We build moulding lines for optical discs and need a clean room sprue picker: a floor-standing take-out robot beside each small press. It lifts the disc and its loose sprue out of the open mould, lays the disc flat on the next station and lets the sprue fall through the open centre of that seat. It runs day and night.

The press commands it. When the guard opens or the air fails, the arm must not fall and nothing may be dropped. After a reset nothing may move until commanded. Surfaces are wiped with alcohol. A fitter must be able to align it on site.

This is a middle-priced machine: a stopped press costs more than a better part, but special tooling must pay for itself.

| Target or limit | Value |
|---|---|
| Volume | 40 a year |
| Disc | 120 × 1.2 mm, hole 15 mm, 16 g, upright in the mould |
| Payload | 0.1 kg |
| Sprue, pointing at the robot | 4 to 8 mm thick, 12 to 17 mm long |
| Mould gap within 100 mm of disc centre | 60 mm |
| Press cycle | 3.5 s |
| Disc centre in mould | 455 mm beyond docking face, 1190 ± 5 mm high; disc face 90 mm from the midplane of the docking bolts |
| Next station's seat | 600 mm from docking face on the other side, about 1160 mm high, adjustable by 20 mm |
| Docking | two horizontal M8 bolts, 828 mm high, 450 mm apart |
| Floor area over the feet | 500 × 600 mm, of which 20 mm may lie under the press |
| Clear height | 2000 mm |
| Mass | 70 kg |
| Supplies | dry air, 5 to 6 bar; 24 V DC, 2 A |
| Room | ISO 14644-1 class 7 |

## Design

**Two places, one arm**

The mould lies 455 mm to one side of the docking face and the seat 600 mm to the other. One arm serves both if it turns midway: (455 + 600) / 2 = 527.5 mm. I make the reach 528 mm and put the axis 73 mm inside the docking face.

| Way across | At the brief's sizes | Verdict |
|---|---|---|
| Linear beam | 1055 mm of travel, with a long guide above the discs | loses: exposed guide, long beam |
| Arm swinging underneath | head edge at 1190 − 550 = 640 mm; deck at 660 mm | strikes the deck |
| Arm swinging over the top | disc edge at 1190 + 528 + 60 = 1778 mm | fits under 2000 mm |

The arm swings 180° between two level stops. A 20 mm slide (strip) moves it toward the mould, and a 90° wrist roll turns the disc flat.

**Air or motors**

A servo swing would fit the 48 W supply, but needs a gearbox, brake and drive to reach only two positions. Air cylinders against screw stops do that directly, so all four motions use air.

**Swing**

Holding the arm level takes about 3.4 N m: tube 0.34 kg at 128 mm, roll shaft 0.26 kg at 148 mm, hand about 0.5 kg at 430 mm, payload 0.1 kg at 528 mm.

A 25 mm piston at 6 bar gives 295 N. On a 15 mm pinion radius that is 4.4 N m, or 3.5 N m after 20% for seals, and only 2.9 N m at 5 bar. One rack fails. Two racks give 7.1 N m rated, 5.9 N m at 5 bar, and their side forces on the pinion cancel.

At 225°/s the arm carries about 1.1 J. Over the damper's 8 mm (31°) the drive adds 3.8 J and gravity up to 1.8 J: 6.7 J against 15 J. Flow controls meter air both in and out, because exhaust throttles alone do not restrain an arm that starts with empty chambers.

**If the head meets the mould**

The strip cylinder, 20 mm bore, pushes 188 N at 6 bar. That is the worst load.

- Free-standing, the robot would tip at about 58 kg × 9.81 × 0.225 / 1.19 = 108 N. Both docking bolts must therefore be tight before the air is on. The yaw puts 188 × 0.455 / 0.45 = 190 N on each post: it pulls on the rear bolt and presses the front post against the press.
- Slide: 188 N × 557 mm = 105 N m. Four carriages, 44 mm apart on two rails, bear 2 × 5.59 kN × 44 mm = 492 N m.
- Pinion bearings, 55 mm apart: 188 × 0.528 / 0.055 = 1.8 kN, under a 6003's static rating of 3.25 kN.
- Arm tube, 36/30 mm, at the hub's edge: 91 N m / 2370 mm³ = 38 MPa.
- Roll shaft at its wrist circlip groove, 19/14 mm: 37 N m / 475 mm³ = 78 MPa; 6061-T6 yields at about 276 MPa.
- Hand bar, pocketed to a 2 mm web between 2.5 mm rims: about 235 MPa. In 6061 that is close to yield, so the bar is 7075 (about 500 MPa).

**A hand that fits a 60 mm gap**

Five 8 mm cups bear inside a 35 mm circle and hold 5 × 1.7 = 8.5 N. Two jaws work through the middle of the head. Their fingers stand about 12 mm apart, close to about 2 mm, and reach to 7 mm behind the cups' lips. A 12 mm sprue is thus gripped, while a 17 mm one clears the lips once the head is drawn back 20 mm.

A 12 mm bore cylinder lies along the bar and drives both jaws through a flat link. Placed behind the head it would use up the gap. As built, the hand takes 28.9 mm from lips to cover; with disc and stroke that is 50.1 mm. The disc sensor's lead runs up to 10 mm behind the cover.

The roll drive, 14 mm bore on a 9 mm pinion radius, gives 0.67 N m rated. The hand's offset weight needs at most about 0.15 N m. The drive sits on the arm's tail, outside the mould, and turns the wrist through a hollow shaft.

**Stand and alignment**

The stand is welded 50 mm stainless tube. Painted steel would chip, and slotted aluminium profile catches dust. The column slides about 40 mm either way along the deck slots and 15 mm toward the press in its angles; a screw sets the arm's height over 20 mm.

**Materials and processes at 40 a year**

No part justifies a mould or die.

| Pieces | Material | Process |
|---|---|---|
| Posts, legs, rails | 304 tube, 2 mm wall | sawn, jig-drilled, TIG welded |
| Deck; column halves; column angles | 304, 8; 3; 5 mm | laser; bent except the deck; angle slots cut after bending |
| Valve panel, hangers, conduit bracket | 304, 2 mm | laser, bent |
| Swing and roll bodies | 6061-T6 | milled, bores reamed, hard anodised |
| Swing, roll and wrist caps, mounting plate, strip bracket, end block, conduit and wrist clamps, gripper cover | 6061-T6 | milled, anodised |
| Side plate, wrist plate, arm bracket, switch clamps | 6061-T6 | laser |
| Hub, head, arm tube, roll shaft | 6061-T6 | turned, then milled or drilled |
| Bar | 7075-T6 | milled |
| Racks, pinions | 42CrMo4 | turned, cut, teeth hardened |
| Pistons; guide rings | 6061 (swing), brass (roll, grip); acetal | turned |
| Jaws | 420 stainless | milled, hardened |
| Clamp sleeves, hub disc | 303 | turned |
| Gasket, switch pad | silicone | laser |

Bought: rails, strip cylinder, bearings, seals, dampers, valves, ejectors, air preparation, switches, cups and feet.

**Stopping, lines and leads**

The safety relay cuts the valve coils and the dump valve. The valves centre, a pilot check valve traps the swing's air, the jaws keep their sprue on trapped air, and a non-return valve keeps the vacuum. A soft-start valve refills the system slowly.

Tubes and leads for the arm run up the column and through a 28.5 mm conduit, 570 mm long between its glands, which follows the swing.

**Assembly and service**

Weld the stand; fit the valve panel, built on the bench; bolt on the column. In the swing body, two 4 mm pins hold the racks while the pinion is pressed into mesh. Each piston enters from its own end, so no seal crosses the pinion's opening. Slide, arm and hand follow. The carriages are greased through holes in the mounting plate's edges with nothing removed. They need it often, since the 20 mm stroke is shorter than the 26.7 mm ball block.

**Check**

| Target | Verdict |
|---|---|
| 40 a year, middle price | no moulds or dies, but drilling jigs; not costed, so whether these pay for themselves must be worked out |
| Disc, payload 0.1 kg | cups hold 8.5 N; the payload pulls about 7.2 N if the outer damper works at its full 1.9 kN; to be tested |
| Sprue | met by geometry: 8 mm passes the 12 mm opening and the disc's 15 mm hole; grip force to be tested |
| Mould gap | hand, disc and stroke 50.1 mm, but nearly 60 mm with the disc sensor's lead, which must be tied close; to be tested |
| Cycle 3.5 s | 3.0 to 3.3 s estimated; to be tested. Not met with the press: its mould may close only while the arm is on its outer stop, and two swings of 1.3 s leave less than 0.9 s of the cycle for that, too little to mould a disc. A switch must be added that reports the arm clear of the mould, so that the press can close sooner |
| Day and night | not shown: 86,400 / 3.5 × 365 = 9 million cycles a year, for which the life of dampers, seals and bearings must be worked out |
| Mould position | met: 528 − 73 = 455 mm; lips 70.4 + 20 = 90.4 mm from the midplane; height range 1180 to 1200 mm |
| Seat | met, 601 mm; lips at 1182 − 22 = 1160 mm with the mould at 1190 mm |
| Docking | met, 828 mm high, 450 mm apart; the stand brings the front bolt, the press the rear one |
| Alignment on site | met, by deck slots, angle slots and height screw |
| Floor area | met, 450 × 530 mm, 15 mm under the press |
| Clear height | met, about 1780 mm |
| Mass | about 58 kg estimated (stand 31, column 9, valve bay 7, swing unit with slide 8, arm with hand 3); to be weighed |
| Supplies | met: 15 W of 48 W; swing torque holds at 5 bar |
| Arm and parts held on a stop or air failure, no motion after a reset | to be tested; the jaws' spring opens them once their air leaks, so it must become a closing one, and the vacuum's hold time be worked out |
| Wiping with alcohol | to be tested on the bought plastic parts; alcohol can crack the polycarbonate filter bowl, which must become metal |
| Class 7 | to be tested |

Weak spots that stay open:

- The cycle holds only if the wrist rolls while the arm swings, so the controller must watch the roll switch on the way in.
- The head's centre lies 8 mm off the roll axis. Above about 0.67 / 0.008 = 84 N on the cups the wrist turns back, so the strip's stop nuts must be set with care, and the strip needs a regulator, not in the model yet, to keep its push below that.
- The valve bay has nuts for a front cover but no cover, and its silencers exhaust into the room. It needs the cover, and an exhaust led outside or filtered.

design.py (build123d, millimetres) builds the pieces and their assembly, and ends with product, the parts list, where each made piece names the folder of its shop programs. Its other words: bodies: what moves as one, the first standing still; joins: how the copies of a body hold; joints: a tree, each at 0 in the pose drawn; stops: copies that meet at the end of a range; loops: pins that close a linkage; couples: gears, screws, belts and cables; followers: pushed along until they touch; springs: their two ends; cables: drawn only; order: each copy with the way it comes from, and how far; show: about six seconds of the product at work; along: threaded on before the wire is fixed; yearly: how many are made in a year; spec: the ratings, loads, sizes and flows of such a product; drives: what moves each axis; tools: tool points with their payload. Part 1 of 5:

FILE: design.py
"""Clean room sprue picker: a pneumatic take-out robot with strip, swing, roll and grip, on a stainless stand."""

import math
from functools import cache
from typing import NamedTuple

from build123d import *


PX, NX, PY, NY, PZ, NZ = (1, 0, 0), (-1, 0, 0), (0, 1, 0), (0, -1, 0), (0, 0, 1), (0, 0, -1)
BOTH = (-1, 1)
COARSE = {2.5: 0.45, 3: 0.5, 4: 0.7, 5: 0.8, 6: 1, 8: 1.25, 10: 1.5, 12: 1.75}
CLEAR = {2.5: 2.9, 3: 3.4, 4: 4.5, 5: 5.5, 6: 6.6, 8: 9, 10: 11}
COUNTERBORE = {3: (6, 3.3), 4: (8, 4.4), 5: (10, 5.4), 6: (11, 6.5)}  # for ISO 4762 heads
LEAD = 0.5  # lead-in chamfer of seats and pilots
PLAY = 0.05  # a pilot is so much under its bore
TIGHT = 0.01  # interference of a ball bearing on its journal and in its seat, k5 and N7
BOND = 0.02  # play of a seat that retaining compound fills


class Holes(NamedTuple):
    """Like holes: their mouths, the way into the metal, and the depth of the full diameter."""
    at: list
    way: tuple
    d: float
    depth: float
    through: bool = False
    thread: float = 0  # depth of thread; d is then its major diameter
    pitch: float = 0
    head: tuple = ()  # counterbore: diameter, depth
    sink: float = 0  # diameter of a countersink or lead-in
    fit: bool = False  # reamed or bored, H7
    flat: bool = False  # flat bottom


class Round(NamedTuple):
    """A turned body along z: steps outside and inside and grooves, each (diameter, from, to)."""
    outside: list
    inside: list = ()
    grooves: list = ()
    edge: float = LEAD


class Gear(NamedTuple):
    module: float
    teeth: int
    backlash: float

    @property
    def radius(self):
        return self.module * self.teeth / 2


def polar(r, angle):
    return r * math.cos(math.radians(angle)), r * math.sin(math.radians(angle))


def tapped(at, way, size, thread, depth=0, pitch=0, through=False, **more):
    pitch = pitch or COARSE[size]
    return Holes(at, way, size, depth or (thread if through else thread + 2.5 * pitch), through, thread, pitch, **more)


def passing(at, way, size, depth, head=False, sunk=False):
    return Holes(at, way, CLEAR[size], depth, True, head=COUNTERBORE[size] if head else (), sink=2.24 * size if sunk else 0)


# ---- Stand: 304 tube, TIG welded
TUBE, TUBE_WALL, TUBE_R = 50, 2, 4
STAND_W, STAND_D = 420, 500
LEG_X, LEG_Y = (STAND_W - TUBE) / 2, (STAND_D - TUBE) / 2
LEG_Z = 60  # where the tubes begin
DECK_Z, DECK_T = 660, 8
POST_TOP, POST_CAP_T, CAP_EDGE_R = 865, 6, 3  # the caps of posts and column have a rounded edge
POST_L, LEG_L = POST_TOP - POST_CAP_T - LEG_Z, DECK_Z - DECK_T - LEG_Z
CROSS_L, SIDE_L = STAND_W - 2 * TUBE, STAND_D - 2 * TUBE
FRAME_PLAY = 1.5  # on each side of what goes into the welded frame, whose openings hold 2 either way
LOW_RAIL_Z, MID_RAIL_Z, TOP_RAIL_Z = LEG_Z + TUBE / 2, 525, DECK_Z - DECK_T - TUBE / 2
FOOT_PLATE_T, FOOT_D, FOOT_H, FOOT_STUD = 12, 80, 28, 60
# The press takes the strip's push, so both posts are bolted to it before the air is turned on: the front one by the stand's own bolt, the rear one by the M8 of the press's docking bracket.
DOCK_Z, DOCK_SLEEVE = 828, (12, 1.5)  # a tube through each post keeps its bolt from crushing it
COVER_SCREW_Z, DUCT_SCREW_Z, PANEL_SCREW_Z = (175, 463), 770, (215, 440)
RIVET_NUT = {3: (5, 6.5, 9, 5.5), 5: (7, 10, 12, 8), 8: (11, 12, 17, 8)}  # hole, head, length, thread
RIVET_HEAD = 0.5
SOCKET_Z, SOCKET_D, SOCKET_PITCH, SOCKET_FLANGE = 622, 22, 24, (33, 6)
LEG_LEAD_Z, LEG_LEAD_D = 400, 16  # the socket's cable leaves the leg here
DECK_SLOT_X, DECK_SLOT_W, DECK_SLOT_L, DECK_SLOT_Y = (2, 148), 9, 100, (-186, -25, 185)  # the rear slots
DECK_WINDOW, DECK_WINDOW_X, DECK_WINDOW_Y = (44, 86, 9), -137, (-106, 106)
CONNECTOR_Y, CONNECTOR, CONNECTOR_EARS, CONNECTOR_PITCH = 95, (48, 34, 22), 48, 9  # tube connector under the deck
AIR_X, AIR_Y, AIR_Z = (-94, 113), -175, 397  # the two regulators
HANGER_W, HANGER_SCREW_Y, HANGER_PITCH = 56, -235, 38


def wall_holes(way, d, heights):
    return Holes([(-way[0] * TUBE / 2, -way[1] * TUBE / 2, z - LEG_Z) for z in heights], way, d, TUBE_WALL, True)


def vent(length):  # closed tubes breathe while they are welded
    return Holes([(0, -TUBE / 2, length / 2)], PY, 4, TUBE_WALL, True)


DOCK_HOLE = Holes([(-TUBE / 2, 0, DOCK_Z - LEG_Z)], PX, DOCK_SLEEVE[0] + 0.1, TUBE, True)
FRONT_POST_HOLES = {"docking bolt": DOCK_HOLE, "cover nuts": wall_holes(PY, RIVET_NUT[8][0], COVER_SCREW_Z),
                    "duct nut": wall_holes(PY, RIVET_NUT[5][0], [DUCT_SCREW_Z]), "panel nuts": wall_holes(NX, RIVET_NUT[5][0], PANEL_SCREW_Z)}
REAR_POST_HOLES = {"docking bolt": DOCK_HOLE}
FRONT_LEG_HOLES = {"cover nuts": FRONT_POST_HOLES["cover nuts"], "panel nuts": wall_holes(PX, RIVET_NUT[5][0], PANEL_SCREW_Z),
                   "socket": wall_holes(NX, SOCKET_D, [SOCKET_Z]), "cable": wall_holes(NY, LEG_LEAD_D, [LEG_LEAD_Z]),
                   "socket nuts": Holes([(TUBE / 2, a * SOCKET_PITCH / 2, SOCKET_Z - LEG_Z + b * SOCKET_PITCH / 2) for a in BOTH for b in BOTH], NX, RIVET_NUT[3][0], TUBE_WALL, True)}
CROSS_RAIL_HOLES, SIDE_RAIL_HOLES = {"vent": vent(CROSS_L)}, {"vent": vent(SIDE_L)}
CONNECTOR_RAIL_HOLES = {"connector nuts": Holes([(0, -TUBE / 2, SIDE_L / 2 - CONNECTOR_Y + s * CONNECTOR_EARS / 2) for s in BOTH], PY, RIVET_NUT[5][0], TUBE_WALL, True)}
AIR_RAIL_HOLES = {"hanger nuts": Holes([(HANGER_SCREW_Y + LEG_Y, -TUBE / 2, CROSS_L / 2 + x + s * HANGER_PITCH / 2) for x in AIR_X for s in BOTH], PY, RIVET_NUT[5][0], TUBE_WALL, True)}
FOOT_PLATE_HOLES = {"foot": tapped([(0, 0, FOOT_PLATE_T)], NZ, 12, FOOT_PLATE_T, through=True)}

# ---- Valve bay
THIN_T, THIN_R = 2, 2  # panel and brackets, and their bends
PANEL_Y, PANEL_Z, PANEL_W, PANEL_SIDE = -120, (168, 495), CROSS_L - 2 * (RIVET_HEAD + FRAME_PLAY), 122
SHIM = (16, 20)  # slotted shims, picked to suit the frame, fill the play at the panel's screws
PANEL_SPARE, PANEL_SPARE_D = [(-140, 276), (-130, 276), (97, 304)], 4.5
MODULE = 46  # section of the air preparation modules
MODULE_ENDS = (-154, -118, -70, -36, 10, 55, 89, 137, 154)
MODULE_RIB_Z, MODULE_RIB_H, REGULATOR_SCREWS = (-11, -1), 1.5, (38, 32)  # the regulators' lower cover screws
HANGER_TOP, HANGER_REACH, HANGER_DROP, HANGER_UNIT_PITCH = MID_RAIL_Z - TUBE / 2 - RIVET_HEAD, 96, 116, 24
GAUGE_D, GAUGE_NECK, GAUGE_DEPTH = (48, 39), 8, 26
MANIFOLD_X, MANIFOLD_Z, MANIFOLD_T = (-96, 128), (168, 272), 32
MANIFOLD_SCREWS = [(x, z) for x in (-86, 120) for z in (178, 261)]
STATION_W, STATION_PITCH, FIRST_STATION = 18, 19.5, -37.5
VALVE_X = [FIRST_STATION + k * STATION_PITCH for k in range(4)]  # swing, strip, roll, grip
EJECTOR_X = [FIRST_STATION + k * STATION_PITCH for k in (6, 7)]  # cups, and a spare for the next station
PLATE_X, PLATE_Z, PLATE_T, PLATE_PORT_Z = [FIRST_STATION + k * STATION_PITCH for k in (4, 5)], (174, 150), 8, 205  # the two free stations
VALVE_Z, EJECTOR_Z, STATION_T = (189, 225, 285), (142, 225, 287), 26
STATION_SCREWS, VALVE_PORTS = ((-5.5, 199), (5.5, 218)), (-6.5, -19.5)
SILENCER_Z, PILOT_X, FEED_Z, MAIN_FEED_Z = (200, 240), -62, 221, 258
DIN_Z, DIN_L, DIN_SCREW_X = 345, 180, 80  # rail for terminals and safety relay behind the panel
DUCT_W, DUCT_D, DUCT_Z, DUCT_WALL, DUCT_FINGER, DUCT_HOLE_PITCH = 44, 22, (90, 808), 1.5, 12.5, 58

# ---- Column: two bent halves, butt welded
COL_X, COL_W, COL_D, COL_TOP = -64, 58, 160, 1306  # x of its left face
COL_T, COL_R, COL_LIP, COL_CAP_T = 3, 4, 28, 6
COL_H = COL_TOP - COL_CAP_T - DECK_Z
GUSSET_OUT, GUSSET_KNEE, GUSSET_TOP, RELIEF = 212, 90, 270, 3  # from the column's left face and the deck
ANGLE_LEG, ANGLE_T, ANGLE_R, ANGLE_L, ANGLE_X, ANGLE_CUT = 45, 5, 5, 270, 75, 24
ANGLE_SLOT_X, ANGLE_SLOT_L, ANGLE_SLOT_Z, ANGLE_BOLT_Y = 79, 84, 21, 27
COL_BOLT_X = (-26, 133)
COL_SPARE_X, COL_SPARE_Z, COL_SPARE_D, GUSSET_SPARE = -42, (1040, 1147, 1253), 3.3, (58, 849)
COL_WAY, COL_WAY_D = (70, 985), 40  # the tubes leave the column here (y, z)
COL_REAR_WAY, COL_REAR_WAY_D = 1130, 25  # and here for the swing unit
COL_PLUG, COL_PLUG_D = (60, 846), 12.2
GUSSET_SLOPE = math.degrees(math.atan2(GUSSET_TOP - GUSSET_KNEE, GUSSET_OUT - COL_W))
BOX_DOWN, BOX_L, BOX_Y, BOX_T, BOX_SCREWS = 80, 67, (-43, 20), 20, [(-24, 11), (24, 11)]  # sensor box behind the rear gusset, from its slanted edge
BRACKET_Y, BRACKET_W, BRACKET_Z, BRACKET_LEG, BRACKET_SCREW_Y = 10, 64, (903, 987), 30, 30
BRACKET_SCREW_Z = (918, 972)
CONDUIT_D, CONDUIT_LOW, GLAND_THREAD, GLAND_D, GLAND_L = 28.5, (-99, 943), 25, 39, 26
ANGLE_HOLES = {"deck bolts": passing([(x - ANGLE_X, ANGLE_BOLT_Y, ANGLE_T) for x in DECK_SLOT_X], NZ, 8, ANGLE_T)}
BRACKET_SCREWS = passing([(0, BRACKET_SCREW_Y, z - DECK_Z) for z in BRACKET_SCREW_Z], PX, 5, COL_T)

# ---- Swing unit. Its origin is where the swing axis leaves the red body's face
SWING_X, SWING_Z, SWING_RANGE = -137, 1190, (0, 180)  # level over the next station, and level in the mould, between the docking posts
BODY_X, BODY_STEP, BODY_SHORT, BODY_LONG = (-43, 50), 7, 70, 90  # half heights either side of the step
BODY_EDGE = 0.8  # chamfer round the face
BODY_D, BED_X, BED_END, BED_HALF = 80, 17, 134, 66  # the rails' bed runs on behind the caps
SWING_GEAR = Gear(1.25, 24, 0.08)  # racks and pinion
BORE_D, BORE_X, BORE_Y = 25, 25, 35
RACK_D, RACK_HALF, RACK_PILOT, RACK_PILOT_L = 24.4, 34.5, 12, 2.5
PISTON_L, RING_W, RING_SEAT, CUP_SEAT, CUP_ROOM = 9.5, 3, 18, 19, (4.5, 8)
RACK_TRAVEL = math.radians(SWING_RANGE[1] - SWING_RANGE[0]) * SWING_GEAR.radius
RACK_SHIFT = math.radians(sum(SWING_RANGE) / 2) * SWING_GEAR.radius  # off the middle, at either stop
RACK_GAPS = [RACK_SHIFT + k * math.pi * SWING_GEAR.module for k in range(-14, 3)]
SETTING_PIN, SETTING_DEPTH = 4, 4  # pins through the side walls hold both racks square and in place while the pinion goes in, its keyway toward the rails; later the holes vent the gear room
GREASE_X, GREASE_Z = -4, 50  # from a nipple on the back, a way leads down onto the pinion, whose teeth carry the grease to both racks
GREASE_PLUG_Z = BODY_SHORT - 1  # a set screw under the stop cap shuts the way's upper end
STOP_AT = RACK_HALF + PISTON_L + RACK_TRAVEL / 2
FRONT_BEARING, REAR_BEARING = (25, 47, 12, 32), (17, 35, 10, 22.8)  # 6005 and 6003: bore, outside, width, inner ring
FRONT_BEARING_Y, REAR_BEARING_Y, PINION_FACE, PINION_ROOM = 6, 62, 16, 36.5
PINION_ROOM_Y = FRONT_BEARING_Y + FRONT_BEARING[2] + 0.2  # clear of the front bearing, so that circlip and rear seat alone locate the pinion
BORE_CLIP = (49.5, 1.85, 1.75)  # DIN 472, 47: groove, its width, ring
HUB_GAP, HUB_SEAT, SHAFT_D, KEY = 2, 20, 20, (6, 16, 3.5, 2.8)  # DIN 6885 key: width, length, depth in shaft and in hub
KEY_Z = HUB_GAP + 9.5
CAP_T, CAP_Y, CAP_PILOT, CAP_SCREWS = 11, (-BORE_Y, 45), 1.5, (12, 25)
OUTER_CAP_X, INNER_CAP_X, STOP_OFF = (-22, 25), (-18, 24), -5.5  # from their bores
SEAL_CORD, SEAL_DEPTH, SEAL_ROOM = 1.5, 1.15, 4.7  # O-ring, and its groove's depth and diameter over the pilot
CAP_PORT_Z, CAP_PORT_Y = 5.7, 10
STOP_THREAD, DAMPER_THREAD = (12, 1), (14, 1.5)
STOP_TOP, DAMPER_TOP, DAMPER_STROKE, DAMPER_SPARE, DAMPER_SLEEVE_D = (121, 146), 120, 8, 3, 17
SIDE_PLATE_T, SIDE_SCREWS = 4, [(y, z) for y in (12, BODY_D - 12) for z in (-45, 45)]
SPARE_Z = 54
CHECK_X, CHECK_SIZE, CHECK_SCREW_Z = -28, (30, 16, 64), 27  # pilot check valve on the back

# ---- Strip slide, between the swing body and the column
STRIP = 20
MOUNT_T, MOUNT_D, MOUNT_HALF, SLIDE_GAP = 22, 143, 100, 1
RAIL_Z, RAIL_L, RAIL_PITCH, CARRIAGE_Y = 50, 110, 40, (47, 91)  # four carriages of 5.59 kN static bear 490 N m; the strip's whole push on the head gives 105
RAIL_W, RAIL_H, RAIL_SINK, CARRIAGE, CARRIAGE_BLOCK, CARRIAGE_SCREWS = 15, 10, 4.5, (42.1, 32, 16), 26.7, (20, 25)  # miniature ball rail, size 15
RAIL_Y, RAIL_SCREWS, RAIL_SEAT, POCKET_R = BED_END - RAIL_L / 2, (-RAIL_PITCH, 0, RAIL_PITCH), 1, 4.5  # two grooves, milled in one set-up, keep the rails parallel
RAIL_X, RAIL_POCKET, RAIL_POCKET_Y, LIGHT_POCKET = BODY_X[1] - RAIL_SEAT, (134, 34), 70, (100, 56)  # length and width of the plate's pockets
RAIL_POCKET_Z = (-RAIL_Z, RAIL_Z + (RAIL_POCKET[1] - CARRIAGE[1]) / 2)  # the upper carriages rest on their pocket's wall; the lower ones are run in, and tightened last
RAIL_POCKET_DEPTH = CARRIAGE[2] - RAIL_SEAT - SLIDE_GAP
# Each carriage is greased through a nipple in the side of its rear end cap, with a needle nozzle from the plate's top or bottom edge
INLET_ALONG, INLET_H, INLET_ACCESS_D = (CARRIAGE[0] + CARRIAGE_BLOCK) / 4, 11, 8
CLAMP_Y, CLAMP_Z, CLAMP_TRAVEL, CLAMP_RISE, SLEEVE_D = COL_D / 2, 76, 20, 2, 18  # the unit is drawn 2 under the top of its height setting
LIFT_X, LIFT_Y, LIFT_TOP, EAR_R = -76, 35, 1345, 15
SEAM_Y, SEAM_ROOM = COL_D - COL_LIP, (8, 2)  # the column's butt weld lies in a rebate of the plate's back: from so far before the seam, and so deep
STRIP_BRACKET, BRACKET_FOOT = (44, 12, 84), MOUNT_T - SEAM_ROOM[1]  # its foot lies on the plate's rear edge, so that the stops' blows go along its screws
STOP_PAD, BUFFER, STUD_L, STUD_IN = (11, 3), (8, 16, 4), 80, 15  # urethane at both ends of the stroke: the stop bolt's head, and a washer on the stud
STRIP_X, STRIP_STOP_Z, STRIP_SCREW_Z = 22, 32, 25  # the cylinder's axis from the mounting plate
CYLINDER, CYLINDER_PITCH, CYLINDER_PORT, CYLINDER_ROD, JOINT_L = (35.5, 62), 22, 6, 10, 11
MOUNT_X = BODY_X[1] + SLIDE_GAP

SWING_BODY_HOLES = {
    "outer bore": Holes([(-BORE_X, BORE_Y, BODY_SHORT)], NZ, BORE_D, 2 * BODY_SHORT, True, fit=True, sink=BORE_D + 2 * LEAD),
    "inner bore": Holes([(BORE_X, BORE_Y, BODY_LONG)], NZ, BORE_D, 2 * BODY_LONG, True, fit=True, sink=BORE_D + 2 * LEAD),
    "outer bore mouth": Holes([(-BORE_X, BORE_Y, -BODY_SHORT)], PZ, BORE_D, 0, sink=BORE_D + 2 * LEAD),
    "inner bore mouth": Holes([(BORE_X, BORE_Y, -BODY_LONG)], PZ, BORE_D, 0, sink=BORE_D + 2 * LEAD),
    "front bearing seat": Holes([(0, 0, 0)], PY, FRONT_BEARING[1] - TIGHT, PINION_ROOM_Y, fit=True, flat=True, sink=FRONT_BEARING[1] + 2 * LEAD),
    "pinion room": Holes([(0, PINION_ROOM_Y, 0)], PY, PINION_ROOM, REAR_BEARING_Y - PINION_ROOM_Y, flat=True),
    "rear bearing seat": Holes([(0, REAR_BEARING_Y, 0)], PY, REAR_BEARING[1] - TIGHT, REAR_BEARING[2], fit=True, flat=True, sink=REAR_BEARING[1] + 2 * LEAD),
    "bearing relief": Holes([(0, REAR_BEARING_Y + REAR_BEARING[2], 0)], PY, 30, 1, flat=True),
    "anvil hole": Holes([(0, BODY_D, 0)], NY, 25, BODY_D - REAR_BEARING_Y - REAR_BEARING[2], True, flat=True),  # a sleeve backs the inner ring while the pinion is pressed in
    **{f"{name} setting hole": Holes([(x, BORE_Y, 0)], way, SETTING_PIN, abs(x) - BORE_X - BORE_D / 2 + 0.5, True) for name, x, way in zip(("outer", "inner"), BODY_X, (PX, NX))},
    "spare mounting holes": tapped([(0, 0, s * SPARE_Z) for s in BOTH], PY, 8, 16),
    **{f"{end} cap screws": tapped([(x + a * CAP_SCREWS[0], BORE_Y + b * CAP_SCREWS[1], s * z) for x, z in ((-BORE_X, BODY_SHORT), (BORE_X, BODY_LONG)) for a in BOTH for b in BOTH], (0, 0, -s), 5, 12)
       for end, s in (("top", 1), ("bottom", -1))},
    "side plate screws": tapped([(BODY_X[0], y, z) for y, z in SIDE_SCREWS], PX, 4, 7.5),
    "rail screws": tapped([(RAIL_X, RAIL_Y + y, s * RAIL_Z) for s in BOTH for y in RAIL_SCREWS], NX, 3, 7.5),
    "floating joint": tapped([(MOUNT_X - STRIP_X, BED_END, 0)], NY, 6, 12),
    "stroke stud": tapped([(MOUNT_X - STRIP_X, BED_END, -STRIP_STOP_Z)], NY, 8, STUD_IN + 3),
    "check valve screws": tapped([(CHECK_X, BODY_D, s * CHECK_SCREW_Z) for s in BOTH], NY, 4, 10.5),
    "grease nipple": tapped([(GREASE_X, BODY_D, GREASE_Z)], NY, 6, 8, BODY_D - BORE_Y),
    "grease way": tapped([(GREASE_X, BORE_Y, BODY_SHORT)], NZ, 8, 11, BODY_SHORT - PINION_ROOM / 2 + 2)}


def cap_holes(thread, pitch, off):
    return {"cap screws": passing([(a * CAP_SCREWS[0], b * CAP_SCREWS[1], CAP_T) for a in BOTH for b in BOTH], NZ, 5, CAP_T, head=True),
            "stop": tapped([(off, 0, CAP_T)], NZ, thread, CAP_T + CAP_PILOT, pitch=pitch, through=True),
            "air port": tapped([(0, CAP_Y[1], CAP_PORT_Z)], NY, 5, 6, CAP_Y[1] - CAP_PORT_Y + 0.5),
            "air way": Holes([(0, CAP_PORT_Y, -CAP_PILOT)], PZ, 2.5, CAP_PILOT + CAP_PORT_Z)}


OUTER_CAP_HOLES, INNER_CAP_HOLES = cap_holes(*STOP_THREAD, STOP_OFF), cap_holes(*DAMPER_THREAD, 0)
PINION_TEETH_Z = (-BORE_Y - PINION_FACE / 2, -BORE_Y + PINION_FACE / 2)
SWING_PINION = Round([(REAR_BEARING[0] + TIGHT, -REAR_BEARING_Y - REAR_BEARING[2], -REAR_BEARING_Y), (21, -REAR_BEARING_Y, PINION_TEETH_Z[0]),
                      (2 * (SWING_GEAR.radius + SWING_GEAR.module), *PINION_TEETH_Z), (28.5, PINION_TEETH_Z[1], -FRONT_BEARING_Y - FRONT_BEARING[2]),
                      (FRONT_BEARING[0] + TIGHT, -FRONT_BEARING_Y - FRONT_BEARING[2], HUB_GAP), (SHAFT_D - 0.04, HUB_GAP, HUB_GAP + HUB_SEAT - 1)],
                     grooves=[(26.5, PINION_TEETH_Z[1], PINION_TEETH_Z[1] + 7)])  # the hob runs out in it
SWING_PINION_HOLES = {"hub screw": tapped([(0, 0, HUB_GAP + HUB_SEAT - 1)], NZ, 8, 16)}
SWING_RACK = Round([(RACK_PILOT - PLAY, -RACK_HALF - RACK_PILOT_L, -RACK_HALF), (RACK_D, -RACK_HALF, RACK_HALF), (RACK_PILOT - PLAY, RACK_HALF, RACK_HALF + RACK_PILOT_L)], edge=0.3)
SWING_RACK_HOLES = {"setting hole": Holes([(RACK_D / 2, 0, RACK_SHIFT)], NX, SETTING_PIN, SETTING_DEPTH),
                    **{f"piston screw {end}": tapped([(0, 0, s * (RACK_HALF + RACK_PILOT_L))], (0, 0, -s), 5, 14.5) for end, s in (("a", 1), ("b", -1))}}
RACK_PITCH_LINE = BORE_X - SWING_GEAR.radius
SWING_PISTON = Round([(RING_SEAT - PLAY, 0, RING_W), (BORE_D - 0.4, RING_W, PISTON_L)], [(RACK_PILOT, 0, RACK_PILOT_L + SEAL_DEPTH)], [(CUP_SEAT, *CUP_ROOM)], 0.3)  # an O-ring on the pilot seals the screw's hole
SWING_PISTON_HOLES = {"screw": passing([(0, 0, PISTON_L)], NZ, 5, PISTON_L, sunk=True)}
SUPPORT_RING = Round([(BORE_D - 0.08, 0, RING_W)], [(RING_SEAT, 0, RING_W)], edge=0.2)  # only these rings and the seals touch the bores
CLAMP_SLEEVE = Round([(SLEEVE_D, 0, COL_W - COL_T + 1)])
CLAMP_SLEEVE_HOLES = {"screw": Holes([(0, 0, COL_W - COL_T + 1)], NZ, 10.5, COL_W - COL_T + 1, True)}
MOUNT_HOLES = {
    "carriage screws": passing([(MOUNT_T, y + a * CARRIAGE_SCREWS[0] / 2, c * RAIL_Z + b * CARRIAGE_SCREWS[1] / 2) for c in BOTH for y in CARRIAGE_Y for a in BOTH for b in BOTH],
                               NX, 3, MOUNT_T - RAIL_POCKET_DEPTH, head=True),
    "clamp screws": tapped([(MOUNT_T, CLAMP_Y, s * CLAMP_Z) for s in BOTH], NX, 10, MOUNT_T, through=True),
    "bracket screws": tapped([(MOUNT_T / 2, MOUNT_D, s * STRIP_SCREW_Z) for s in BOTH], NY, 6, 15),
    "height screw": tapped([(LIFT_X - SWING_X - MOUNT_X, LIFT_Y, MOUNT_HALF)], NZ, 10, 22.5),
    **{f"{end} grease holes": Holes([(RAIL_X + INLET_H - MOUNT_X, y + INLET_ALONG, s * MOUNT_HALF) for y in CARRIAGE_Y], (0, 0, -s), INLET_ACCESS_D, MOUNT_HALF - s * z - RAIL_POCKET[1] / 2, True)
       for end, s, z in zip(("bottom", "top"), BOTH, RAIL_POCKET_Z)}}
STRIP_BRACKET_HOLES = {
    "rod": Holes([(-STRIP_X, 0, 0)], PY, 14, STRIP_BRACKET[1], True),
    "cylinder screws": tapped([(-STRIP_X + a * CYLINDER_PITCH / 2, 0, b * CYLINDER_PITCH / 2) for a in BOTH for b in BOTH], PY, 4, STRIP_BRACKET[1], through=True),
    "rear stop": tapped([(-STRIP_X, 0, STRIP_STOP_Z)], PY, 8, STRIP_BRACKET[1], through=True),
    "stroke stud": passing([(-STRIP_X, 0, -STRIP_STOP_Z)], PY, 8, STRIP_BRACKET[1]),
    "bracket screws": passing([(MOUNT_T / 2, 0, s * STRIP_SCREW_Z) for s in BOTH], PY, 6, STRIP_BRACKET[1])}

# ---- Arm. Lengths run from the swing axis
ARM_Y, ARM_D, ARM_BORE, ARM_ENDS = -48, 36, 30, (-76, 333)
HUB_D, HUB_CAP_T, HUB_SPLIT, HUB_PCD, HUB_ANGLES = 88, 24, 0.5, 72, (45, 90, 135, 225, 270, 315)
HUB_AXIS = -ARM_Y - HUB_GAP
HUB_SCREWS = [(HUB_PCD / 2 * math.cos(math.radians(a)), HUB_PCD / 2 * math.sin(math.radians(a))) for a in HUB_ANGLES]
HUB = Round([(HUB_D, 0, HUB_AXIS - HUB_SPLIT)], [(SHAFT_D, 0, HUB_SEAT), (28, HUB_SEAT, HUB_AXIS - HUB_SPLIT)])
HUB_HOLES = {"cap screws": tapped([(x, y, HUB_AXIS - HUB_SPLIT) for x, y in HUB_SCREWS], NZ, 5, 13)}
HUB_DISC_T = 6  # holds the hub on the pinion shaft
HUB_DISC = Round([(26, 0, HUB_DISC_T)], edge=0.3)
HUB_DISC_HOLES = {"screw": passing([(0, 0, HUB_DISC_T)], NZ, 8, HUB_DISC_T, sunk=True)}
HUB_CAP = Round([(HUB_D, HUB_SPLIT, HUB_CAP_T)], edge=0.8)
HUB_CAP_HOLES = {"cap screws": passing([(x, y, HUB_CAP_T) for x, y in HUB_SCREWS], NZ, 5, HUB_CAP_T - HUB_SPLIT, head=True),
                 "clip screw": tapped([(0, 0, HUB_CAP_T)], NZ, 3, HUB_CAP_T - ARM_D / 2, through=True)}
COUPLING_D, COUPLING_L, COUPLING_Z = 9, 40, 7.5
ROLL_BEARING, ROLL_BEARING_X = (20, 32, 7, 23.8), (-68, 323)  # 6804
SHAFT_CLIP = (19, 1.3, 1.2)  # DIN 471, 20
ARM_TAIL_D, ARM_TAIL_L = 35.5, 20  # the drawn tube is turned true here, for the flange and the roll body
WAVE_WASHER, FLOAT_PLAY = (26.4, 31.6, 0.4, 1.6), 0.02  # bore, outside, sheet, working height: it presses the wrist bearing's outer ring, which slides in its seat
WAVE_X = ROLL_BEARING_X[1] - WAVE_WASHER[3]
ARM_TUBE = Round([(ARM_TAIL_D, ARM_ENDS[0], ARM_ENDS[0] + ARM_TAIL_L), (ARM_D, ARM_ENDS[0] + ARM_TAIL_L, ARM_ENDS[1])],
                 [(ROLL_BEARING[1] - TIGHT, ARM_ENDS[0], ROLL_BEARING_X[0] + ROLL_BEARING[2]), (ARM_BORE, ROLL_BEARING_X[0] + ROLL_BEARING[2], WAVE_X), (ROLL_BEARING[1] + FLOAT_PLAY, WAVE_X, ARM_ENDS[1])])
ARM_TUBE_HOLES = {"spare holes": Holes([(ARM_D / 2, 0, x) for x in (147, 172)], NX, 3, (ARM_D - ARM_BORE) / 2 + 1, True)}
ROLL_SHAFT_ENDS, ROLL_SHAFT_BORE, DRIVE_PIN, DRIVE_SLOT, DRIVE_SLOT_W = (-75, 372), 14, 3, 4, 3.03
ROLL_SHAFT_D, SHAFT_NOSE_D, SHAFT_NOSE_X = ROLL_BEARING[0] + TIGHT, 19.5, 334  # the wrist bearing slips over the nose to its seat
ROLL_SHAFT = Round([(ROLL_SHAFT_D, ROLL_SHAFT_ENDS[0], ROLL_BEARING_X[0] + ROLL_BEARING[2]), (22, ROLL_BEARING_X[0] + ROLL_BEARING[2], ROLL_BEARING_X[1]), (ROLL_SHAFT_D, ROLL_BEARING_X[1], SHAFT_NOSE_X),
                    (SHAFT_NOSE_D, SHAFT_NOSE_X, ROLL_SHAFT_ENDS[1])],
                   [(ROLL_SHAFT_BORE + 0.5, ROLL_SHAFT_ENDS[0], ROLL_SHAFT_ENDS[0] + 16), (ROLL_SHAFT_BORE, ROLL_SHAFT_ENDS[0] + 16, ROLL_SHAFT_ENDS[1])],
                   [(SHAFT_CLIP[0], ROLL_BEARING_X[0] - SHAFT_CLIP[1], ROLL_BEARING_X[0]), (SHAFT_CLIP[0], ROLL_BEARING_X[1] + ROLL_BEARING[2], ROLL_BEARING_X[1] + ROLL_BEARING[2] + SHAFT_CLIP[1])], 0.3)
SADDLE_X, SADDLE_L, SADDLE_D, SADDLE_H, SADDLE_SCREW_Z, SADDLE_SET_X = 98, (-20, 31), 48, 42, 12, 25  # the conduit clamp, from the conduit's axis
TUBE_TIE_X, BUNDLE_D, BUNDLE_OFF = 236, 8.5, 23  # the lines to the head, where they are tied to the tube
ARM_BRACKET_T, ARM_BRACKET_W, CONDUIT_UP = 3, 40, 37
SADDLE_PLAY = 0.4  # it passes any drawn tube; the set screw pulls it against the tube's back
SADDLE_HOLES = {"tube": Holes([(SADDLE_L[1], 0, 0)], NX, ARM_D + SADDLE_PLAY, SADDLE_L[1] - SADDLE_L[0], True, sink=ARM_D + SADDLE_PLAY + 2 * LEAD),
                "tube mouth": Holes([(SADDLE_L[0], 0, 0)], PX, ARM_D + SADDLE_PLAY, 0, sink=ARM_D + SADDLE_PLAY + 2 * LEAD),
                "bracket screws": tapped([(0, -SADDLE_D / 2, s * SADDLE_SCREW_Z) for s in BOTH], PY, 4, 13, through=True),
                "set screw": tapped([(SADDLE_SET_X, -SADDLE_D / 2, 0)], PY, 5, (SADDLE_D - ARM_D) / 2 + 0.5, through=True)}

# ---- Roll unit on the arm's tail. Its pieces have x along the arm, toward the head
ROLL_RANGE, ROLL_GEAR = (0, 90), Gear(1, 18, 0.04)  # rack and pinion
ROLL_CLEAR = 45  # so many degrees of swing out of the mould, the head has room to roll its disc
FLANGE_X, FLANGE_T, FLANGE_BOSS, FLANGE_HALF, FLANGE_NOSE = -74, 6, (46, 18), 41, 18
ROLL_W, ROLL_Y, ROLL_HALF = 26, (-25, 20), 34
ROLL_X = FLANGE_X - ROLL_W / 2
ROLL_BORE, ROLL_BORE_Y, ROLL_ROOM = 14, -12.5, 21.5
ROLL_RACK_D, ROLL_RACK_HALF, ROLL_PISTON_L, ROLL_CUP, ROLL_CUP_SEAT = 13.6, 16, 5.5, (1.3, 4.1), 10
ROLL_RING_SEAT, ROLL_RING_W, ROLL_SETTING_PIN = 8.5, 2.5, 2  # the rack rides on two guide rings; a pin through the switch bed holds it while the pinion goes in
ROLL_RACK_END = ROLL_RACK_HALF + ROLL_RING_W
ROLL_TRAVEL = math.radians(ROLL_RANGE[1]) * ROLL_GEAR.radius
ROLL_GAPS = [-ROLL_TRAVEL / 2 + k * math.pi * ROLL_GEAR.module for k in range(-2, 7)]
ROLL_PITCH_LINE = -ROLL_BORE_Y - ROLL_GEAR.radius
ROLL_CAP, ROLL_CAP_SCREWS, ROLL_NUT = (ROLL_W, 25, 9), (9, 8.5), (12, 9)
ROLL_TIES = [(8, s * 27) for s in BOTH]  # two screws draw cover and body to the flange
COVER_T, COVER_Y, COVER_HALF, COVER_PILOT, COVER_BEARING = 7, (-23, 18), 35, 3, (8, 16, 5, 10.6)  # 688
SWITCH, SWITCH_Z, SWITCH_CLAMP, SWITCH_CLAMP_Z, SWITCH_SCREW_X = (5, 3, 26), 14.5, (ROLL_W, 10), 20, 9
SWITCH_BED_L, SWITCH_PAD_T, SWITCH_PAD_ROOM = 62, 1, 0.8  # the switches slide in one bed, and a rubber pad presses them to their clamps
ROLL_SEAL = (5, 1, 0.75)  # O-ring round each piston screw: bore, cord, depth of its seat
ROLL_MAGNET = (4, 2, 4.5)  # diameter, height, its seat from the rack's axis
FLANGE_HOLES = {"tube": Holes([(FLANGE_BOSS[1], 0, 0)], NX, ARM_TAIL_D + PLAY, FLANGE_BOSS[1], True, fit=True, sink=ARM_TAIL_D + 2 * LEAD),
                "tie screws": tapped([(FLANGE_T, y, z) for y, z in ROLL_TIES], NX, 4, FLANGE_T, through=True),
                "set screw": tapped([(FLANGE_BOSS[1] - 4, FLANGE_BOSS[0] / 2, 0)], NY, 4, (FLANGE_BOSS[0] - ARM_TAIL_D) / 2 + 0.5, through=True)}
ROLL_BODY_HOLES = {
    "rack bore": Holes([(0, ROLL_BORE_Y, ROLL_HALF)], NZ, ROLL_BORE, 2 * ROLL_HALF, True, fit=True, sink=ROLL_BORE + 2 * LEAD),
    "rack bore mouth": Holes([(0, ROLL_BORE_Y, -ROLL_HALF)], PZ, ROLL_BORE, 0, sink=ROLL_BORE + 2 * LEAD),
    "tube pilot": Holes([(ROLL_W / 2, 0, 0)], NX, ARM_TAIL_D + PLAY, FLANGE_X - ARM_ENDS[0] + 0.2, fit=True, flat=True, sink=ARM_TAIL_D + 2 * LEAD),
    "pinion room": Holes([(ROLL_W / 2, 0, 0)], NX, ROLL_ROOM, ROLL_W, True, fit=True),
    "tie screws": passing([(ROLL_W / 2, y, z) for y, z in ROLL_TIES], NX, 4, ROLL_W),
    **{f"{end} cap screws": tapped([(a * ROLL_CAP_SCREWS[0], ROLL_BORE_Y + b * ROLL_CAP_SCREWS[1], s * ROLL_HALF) for a in BOTH for b in BOTH], (0, 0, -s), 3, 7.2) for end, s in (("top", 1), ("bottom", -1))},
    "setting hole": Holes([(0, ROLL_Y[0] + SWITCH[1] + SWITCH_PAD_ROOM, 0)], PY, ROLL_SETTING_PIN, 2, True, flat=True),
    "switch clamp screws": tapped([(a * SWITCH_SCREW_X, ROLL_Y[0], b * SWITCH_CLAMP_Z) for b in BOTH for a in BOTH], PY, 3, 5.5)}
ROLL_CAP_HOLES = {"cap screws": passing([(a * ROLL_CAP_SCREWS[0], b * ROLL_CAP_SCREWS[1], ROLL_CAP[2]) for a in BOTH for b in BOTH], NZ, 3, ROLL_CAP[2], head=True),
                  "stop screw": tapped([(0, 0, ROLL_CAP[2])], NZ, 6, ROLL_CAP[2] + CAP_PILOT, through=True),
                  "air port": tapped([(ROLL_W / 2, 0, 5)], NX, 5, 5.5, 7.6), "air way": Holes([(5, 0, -CAP_PILOT)], PZ, 2, CAP_PILOT + 5)}
COVER_HOLES = {"bearing seat": Holes([(COVER_PILOT, 0, 0)], NX, COVER_BEARING[1] - TIGHT, COVER_BEARING[2], fit=True, flat=True, sink=COVER_BEARING[1] + 2 * LEAD),
               "bearing relief": Holes([(COVER_PILOT - COVER_BEARING[2], 0, 0)], NX, 13, 1, flat=True),
               "plug screw": tapped([(-COVER_T, 0, 0)], PX, 3, COVER_T + COVER_PILOT - COVER_BEARING[2] - 1, through=True),  # with it out, a longer screw pushes the cover off
               "tie screws": passing([(-COVER_T, y, z) for y, z in ROLL_TIES], PX, 4, COVER_T, head=True)}
ROLL_JOURNAL = COVER_PILOT - ROLL_W / 2
ROLL_TEETH_Z, ROLL_NOSE = (-5.5, 5.5), ROLL_SHAFT_ENDS[0] - ROLL_X
ROLL_PINION = Round([(COVER_BEARING[0] - BOND, ROLL_JOURNAL - COVER_BEARING[2], ROLL_JOURNAL), (10.4, ROLL_JOURNAL, ROLL_TEETH_Z[0]), (2 * (ROLL_GEAR.radius + ROLL_GEAR.module), *ROLL_TEETH_Z),
                     (ROLL_SHAFT_BORE + 0.5 - PLAY, ROLL_TEETH_Z[1], ROLL_NOSE + 15)], edge=0.3)
DRIVE_PIN_Z = ROLL_NOSE + DRIVE_SLOT - DRIVE_PIN / 2 - 0.1
ROLL_PINION_HOLES = {"drive pin": Holes([(0, (ROLL_SHAFT_BORE + 0.5) / 2, DRIVE_PIN_Z)], NY, DRIVE_PIN - 2 * TIGHT, ROLL_SHAFT_BORE + 0.5, True, fit=True)}
ROLL_RACK = Round([(ROLL_RING_SEAT - 2 * TIGHT, -ROLL_RACK_END, -ROLL_RACK_HALF), (ROLL_RACK_D, -ROLL_RACK_HALF, ROLL_RACK_HALF), (ROLL_RING_SEAT - 2 * TIGHT, ROLL_RACK_HALF, ROLL_RACK_END)], edge=0.3)
ROLL_RACK_HOLES = {"magnet": Holes([(ROLL_RACK_D / 2, 0, 0)], NX, ROLL_MAGNET[0] + PLAY, ROLL_RACK_D / 2 - ROLL_MAGNET[2], flat=True),
                   "setting hole": Holes([(ROLL_RACK_D / 2, 0, -ROLL_TRAVEL / 2)], NX, ROLL_SETTING_PIN, 2.5),
                   **{f"piston screw {end}": tapped([(0, 0, s * ROLL_RACK_END)], (0, 0, -s), 3, 7.5) for end, s in (("a", 1), ("b", -1))}}
ROLL_RING = Round([(ROLL_BORE - PLAY, 0, ROLL_RING_W)], [(ROLL_RING_SEAT, 0, ROLL_RING_W)], edge=0.2)
ROLL_PISTON = Round([(ROLL_RACK_D, 0, ROLL_PISTON_L)], grooves=[(ROLL_CUP_SEAT, *ROLL_CUP)], edge=0.3)
ROLL_PISTON_HOLES = {"screw": passing([(0, 0, ROLL_PISTON_L)], NZ, 3, ROLL_PISTON_L, sunk=True), "seal seat": Holes([(0, 0, 0)], PZ, ROLL_SEAL[0] + 2 * ROLL_SEAL[1], ROLL_SEAL[2], flat=True)}

# ---- Wrist and head. Their pieces are measured from the head's centre; the cups look along -y
REACH, HEAD_DROP = 528, 8
HEAD_LEAD = 5  # the hand stands so far before the arm's axis, so that cups and rim lead block, plate, wrist and tube
WRIST_X, WRIST, WRIST_SPLIT, WRIST_SCREWS = 356, (32, 36, 17), 0.5, (9.5, 13.5)  # half clamp: length, width, height over the axis
WRIST_PLATE_T, WRIST_PLATE_END = 5, -115
BLOCK_X, BLOCK_Y, BLOCK_Z, BLOCK_LAP = (-135, -103), (-13, 16), (-18, WRIST[2] + HEAD_DROP), -117
BLOCK_SCREWS, VACUUM_PORT, VACUUM_OUT_Z, LAP_SCREWS = [(-131, -7), (-121.5, -7), (-131, 12)], (-121.5, 7), 9, [(-110, -14), (-110, 14)]
BLOCK_PLUG_X, BLOCK_PLUG_Z = -124, (-4, 4, 12)  # flush screws close three spare holes in front
SPRUE_SWITCH_X, SPRUE_STUD = -122.5, 12  # under the block, out of the mould's way
BAR_Y, BAR_W, BAR_ROOT, BAR_POCKET = (-5, 3), 30, (36, -100), (-98, -27.5, 25, 6, 3.5)  # pocket: from, to, width, depth, corner
BAR_WINDOWS = [(-111, 5, 9), (-103, 3, 10)]  # x, length, height
HEAD_D, HEAD_T, HEAD_RECESS, HEAD_BORE = 44, 10, (39, 2), 14
HEAD_PILOT, FINGER_ROOM = (21, 2), (18.5, 5.5)  # diameter and depth
GASKET_T, GASKET_GAP = 0.5, 0.4
CUP_R, CUP_D, CUP_H, CUP_ANGLES = 13.5, 8, 4, range(36, 360, 72)
CUP_LIP_Y = BAR_Y[0] - GASKET_GAP - HEAD_T + HEAD_RECESS[1] - CUP_H
GALLERY_W, GALLERY_DEPTH, GALLERY_PORT = 2.6, 3.5, polar(14, 50)  # ring groove that joins the cups, and its port
HEAD_SCREW_R, HEAD_SCREW_ANGLES, DISC_SENSOR_ANGLE = 18, (0, 110, 240), 270  # uneven, so that gasket and head fit one way only
GRIP, GRIP_Y, GRIP_BORE = 10, 6, 12  # the gripper behind the bar
BARREL_D, BARREL_L, BARREL_THREAD, BARREL_END, BARREL_AF, BARREL_FLAT = 18, 18, (16, 1, 6), 6, 16, 8
GRIP_PISTON_X, GRIP_HEAD, GRIP_NOSE = BLOCK_X[0] - BARREL_L + BARREL_END, 6, 9
SPRING_SEAT_X, SPRING_D, SPRING_WIRE, SPRING_FREE, SPRING_COILS = -119, 8.5, 0.7, 34, 9
SPRING_L = SPRING_SEAT_X - GRIP_PISTON_X - GRIP_HEAD
LINK_X, LINK_STEP, LINK_W, LINK_HEAD, LINK_Y = (-101, -46.5), -60, 12, (20, 8), (3.05, 6.1, 9.5)
GRIP_ROD_D, GRIP_ROD_IN = 3, 7
GRIP_ROD_X = GRIP_PISTON_X + GRIP_HEAD + GRIP_NOSE - GRIP_ROD_IN
GRIP_ROD_L = LINK_X[0] + GRIP_ROD_IN - GRIP_ROD_X
GUIDE_X, GUIDE_D = (-76, -53), 6
# Pivots and link pins are hardened and ground, ISO 8734 m6, and stand 0.012 to 0.028 tight in their reamed holes. The jaws' bores and slots run on them in a film of PFPE clean room grease
PIVOT_X, PIVOT_Z, PIVOT_D, PIVOT_L = -24, 7, 3, 16
LINK_PIN_X, LINK_PIN_D, LINK_PIN_L = -50, 2.5, 6
JAW_T, JAW_Y, JAW_BORE = 3, 3.03, PIVOT_D + 0.04
JAW_OPEN, JAW_TURN = 9, 12.5  # from parallel, and from open to shut: the fingers stand 12 apart and close to 2
FINGER_X, FINGER_Y, FINGER_R, FINGER_LEAD = (21, 27), (-4.5, -2.3), 1.5, 1  # from the pivot
JAW_H = 16.4  # a finger on each jaw reaches through bar and head to 7 behind the cups' lips: sprues 10 to 19 long are gripped, and the head, drawn back by 20, swings clear of them
SERRATION_D, SERRATION_DEPTH, SERRATION_COUNT = 1.5, 0.4, 5  # across the sprue
SERRATION_Z = [JAW_H - FINGER_LEAD - (k + 0.6) * SERRATION_D for k in range(SERRATION_COUNT)]
JAW_OUTLINE = [(17, -3.8), (FINGER_X[0], FINGER_Y[0]), (FINGER_X[1], FINGER_Y[0]), (FINGER_X[1], FINGER_Y[1]), (4, 4), (-14, 4), (-26.4, 8.2), (-30.4, 2.8), (-17, -3.8)]
JAW_SLOT = [Vector(polar(LINK_PIN_X - PIVOT_X + stroke, turned - JAW_OPEN)) for stroke, turned in ((0, 0), (GRIP, JAW_TURN))]
JAW_SLOT_RUN = JAW_SLOT[1] - JAW_SLOT[0]
LID_Y, LID_PAD, LID_W = (9.55, 11.5), (-30, -18, 6.1), (14, 22)
LID_OUTLINE = [(x, s * w / 2) for s in BOTH for x, w in ((-84, LID_W[0]), (-64, LID_W[0]), (-56, LID_W[1]), (LID_PAD[1], LID_W[1]))[::-s]]

WRIST_HOLES = {"clamp screws": passing([(a * WRIST_SCREWS[0], b * WRIST_SCREWS[1], WRIST[2]) for a in BOTH for b in BOTH], NZ, 4, WRIST[2] - WRIST_SPLIT)}
WRIST_TAPS = {"clamp screws": tapped([(x, y, WRIST_SPLIT) for x, y, _ in WRIST_HOLES["clamp screws"].at], PZ, 4, WRIST[2] - WRIST_SPLIT, through=True, head=(CLEAR[4], 9))}
WRIST_PLATE_HOLES = {"block screws": passing([(x, y, WRIST_PLATE_T) for x, y in BLOCK_SCREWS], NZ, 4, WRIST_PLATE_T, sunk=True)}  # their cones keep the head from shifting

BLOCK_HOLES = {
    "barrel": tapped([(BLOCK_X[0], GRIP_Y, 0)], PX, BARREL_THREAD[0], BARREL_THREAD[2] + 1.5, BARREL_THREAD[2] + 3.5, BARREL_THREAD[1], flat=True),
    "spring room": Holes([(BLOCK_X[0], GRIP_Y, 0)], PX, 9.5, SPRING_SEAT_X - BLOCK_X[0], flat=True),
    "rod": Holes([(BLOCK_X[1], GRIP_Y, 0)], NX, 3.4, BLOCK_X[1] - SPRING_SEAT_X, True),
    "plate screws": tapped([(x, y, BLOCK_Z[1]) for x, y in BLOCK_SCREWS], NZ, 4, 8.5),
    "vacuum port": tapped([(*VACUUM_PORT, BLOCK_Z[1])], NZ, 5, 6, BLOCK_Z[1] - VACUUM_OUT_Z + 1),
    "vacuum outlet": tapped([(BLOCK_X[1], VACUUM_PORT[1], VACUUM_OUT_Z)], NX, 3, 4.5, BLOCK_X[1] - VACUUM_PORT[0]),
    "bar screws": tapped([(x, BAR_Y[1], z) for x, z in LAP_SCREWS], PY, 4, 9.2),
    "spare holes": tapped([(BLOCK_PLUG_X, BLOCK_Y[0], z) for z in BLOCK_PLUG_Z], PY, 3, 7, sink=2.24 * 3),
    "sprue switch": tapped([(SPRUE_SWITCH_X, GRIP_Y, BLOCK_Z[0])], PZ, 5, SPRUE_STUD + 2, through=True)}
BAR_HOLES = {
    "head pilot": Holes([(0, BAR_Y[0], 0)], PY, HEAD_PILOT[0], BAR_Y[1] - BAR_Y[0], True, fit=True, sink=HEAD_PILOT[0] + 2 * LEAD),
    "block screws": passing([(x, BAR_Y[0], z) for x, z in LAP_SCREWS], PY, 4, BAR_Y[1] - BAR_Y[0]),
    "guide screws": passing([(x, BAR_Y[0] + BAR_POCKET[3], 0) for x in GUIDE_X], PY, 3, BAR_Y[1] - BAR_Y[0] - BAR_POCKET[3]),
    "jaw pivots": Holes([(PIVOT_X, BAR_Y[0], s * PIVOT_Z) for s in BOTH], PY, PIVOT_D - 2 * TIGHT, BAR_Y[1] - BAR_Y[0], True, fit=True),
    "head screws": passing([(x, BAR_Y[1], z) for x, z in (polar(HEAD_SCREW_R, a) for a in HEAD_SCREW_ANGLES)], NY, 2.5, BAR_Y[1] - BAR_Y[0], sunk=True),
    "vacuum port": tapped([(GALLERY_PORT[0], BAR_Y[1], GALLERY_PORT[1])], NY, 3, BAR_Y[1] - BAR_Y[0], through=True)}
HEAD = Round([(HEAD_PILOT[0] - PLAY, -HEAD_PILOT[1], 0), (HEAD_D, 0, HEAD_T)],
             [(FINGER_ROOM[0], -HEAD_PILOT[1], FINGER_ROOM[1]), (HEAD_BORE, FINGER_ROOM[1], HEAD_T - HEAD_RECESS[1]), (HEAD_RECESS[0], HEAD_T - HEAD_RECESS[1], HEAD_T)], edge=0.3)
HEAD_HOLES = {"cups": tapped([(*polar(CUP_R, a), HEAD_T - HEAD_RECESS[1]) for a in CUP_ANGLES], NZ, 3, HEAD_T - HEAD_RECESS[1] - GALLERY_DEPTH, through=True),
              "head screws": tapped([(*polar(HEAD_SCREW_R, a), 0) for a in HEAD_SCREW_ANGLES], PZ, 2.5, 4.6),
              "disc sensor": tapped([(*polar(HEAD_D / 2, DISC_SENSOR_ANGLE), 4)], PY, 3, 3.8, 4.8)}
BARREL = Round([(BARREL_D, -BARREL_L, 0), (BARREL_THREAD[0], 0, BARREL_THREAD[2])], [(GRIP_BORE, BARREL_END - BARREL_L, BARREL_THREAD[2])], [(BARREL_THREAD[0] - 1.4, 0, 2)], 0.4)
BARREL_HOLES = {"air way": Holes([(0, 0, BARREL_END - BARREL_L)], NZ, 2, 3), "air port": tapped([(BARREL_AF / 2, 0, 3 - BARREL_L)], NX, 3, 4.5, BARREL_AF / 2 + 1.5)}
GRIP_CUP = (1.7, 4.3)
GRIP_PISTON = Round([(GRIP_BORE - 0.08, 0, GRIP_HEAD), (6.5, GRIP_HEAD, GRIP_HEAD + GRIP_NOSE)], grooves=[(GRIP_BORE - 4, *GRIP_CUP)], edge=0.3)
GRIP_PISTON_HOLES = {"rod": tapped([(0, 0, GRIP_HEAD + GRIP_NOSE)], NZ, GRIP_ROD_D, GRIP_ROD_IN + 0.8)}
LINK_HOLES = {"rod": tapped([(LINK_X[0], GRIP_Y, 0)], PX, GRIP_ROD_D, GRIP_ROD_IN + 1),
              "drive pins": Holes([(LINK_PIN_X, LINK_Y[1], s * PIVOT_Z) for s in BOTH], PY, LINK_PIN_D - 2 * TIGHT, LINK_Y[2] - LINK_Y[1], True, fit=True)}
LID_HOLES = {"guide screws": tapped([(x, BAR_Y[1], 0) for x in GUIDE_X], PY, 3, LID_Y[1] - BAR_Y[1], through=True),
             "jaw pivots": Holes([(PIVOT_X, LID_PAD[2], s * PIVOT_Z) for s in BOTH], PY, PIVOT_D + PLAY, LID_Y[1] - LID_PAD[2], True, fit=True)}


# ---- Features that many pieces share
def on(at, up=PZ, x=None):
    """A place whose z axis is up."""
    up = Vector(up)
    return Location(Plane(Vector(at), x or (PY if abs(up.X) > 0.9 else PX), up))


def sheet_plane(y):
    """Sketches on it have x to the right and z up, and grow toward the front."""
    return Plane.XZ.offset(-y)


def half_section(points):
    with BuildSketch(Plane.XZ) as half:
        Polygon(*dict.fromkeys(points), align=None)
    return half.sketch


def block(x, y, z, mode=Mode.ADD):
    with Locations((sum(x) / 2, sum(y) / 2, sum(z) / 2)):
        Box(abs(x[1] - x[0]), abs(y[1] - y[0]), abs(z[1] - z[0]), mode=mode)


def boss(at, way, d, length, mode=Mode.ADD):
    with Locations(on(at, way)):
        Cylinder(d / 2, length, align=(Align.CENTER, Align.CENTER, Align.MIN), mode=mode)


def hexagon(across, z):
    with BuildSketch(Plane.XY.offset(z)) as flats:
        RegularPolygon(across / 2, 6, major_radius=False)
    return flats.sketch


def across(size):
    return -size / 2, size / 2


def core_size(holes):
    return round((holes.d - holes.pitch) * 20) / 20


def hole_section(h):
    r, top = h.d / 2, h.head[1] if h.head else 0
    points = [(0, 0), *([(h.head[0] / 2, 0), (h.head[0] / 2, top)] if h.head else [])]
    points += [(h.sink / 2, top), (r, top + h.sink / 2 - r)] if h.sink else [(r, top)]
    if not h.depth:
        return points + [(0, points[-1][1])]
    if h.thread and not h.through:
        points += [(r, h.thread), (core_size(h) / 2, h.thread)]
        r = core_size(h) / 2
    return points + [(r, h.depth), (0, h.depth + (0 if h.through or h.flat else 0.6 * r))]


def drill(table):
    for holes in table.values():
        tool = Solid.revolve(half_section(hole_section(holes)).face(), 360, Axis.Z)
        add([tool.moved(on(at, holes.way)) for at in holes.at], mode=Mode.SUBTRACT)


def contour(steps, edge, out, ends=(True, True)):
    """(radius, z) along a run of steps, with each proud corner broken. out is 1 outside and -1 in a bore."""
    points = []
    for k, (d, low, high) in enumerate(steps):
        for z, way, other, end in ((low, 1, k - 1, ends[0]), (high, -1, k + 1, ends[1])):
            rise = out * (d - steps[other][0]) / 2 if 0 <= other < len(steps) else 9 * end
            cut = edge if rise > 2 * edge + 0.2 else 0
            points += [(d / 2 - out * cut, z), (d / 2, z + way * cut)][::way]
    return list(dict.fromkeys(points))


def bore_contour(shape):
    low, high = shape.outside[0][1], shape.outside[-1][2]
    return contour(shape.inside, shape.edge, -1, (shape.inside[0][1] == low, shape.inside[-1][2] == high))


def turn(shape):
    low, high = shape.outside[0][1], shape.outside[-1][2]
    revolve(half_section([(0, low), *contour(shape.outside, shape.edge, 1), (0, high)]), Axis.Z)
    if shape.inside:
        revolve(half_section([(0, shape.inside[0][1]), *bore_contour(shape), (0, shape.inside[-1][2])]), Axis.Z, mode=Mode.SUBTRACT)
    for d, low, high in shape.grooves:
        revolve(half_section([(d / 2, low), (d, low), (d, high), (d / 2, high)]), Axis.Z, mode=Mode.SUBTRACT)
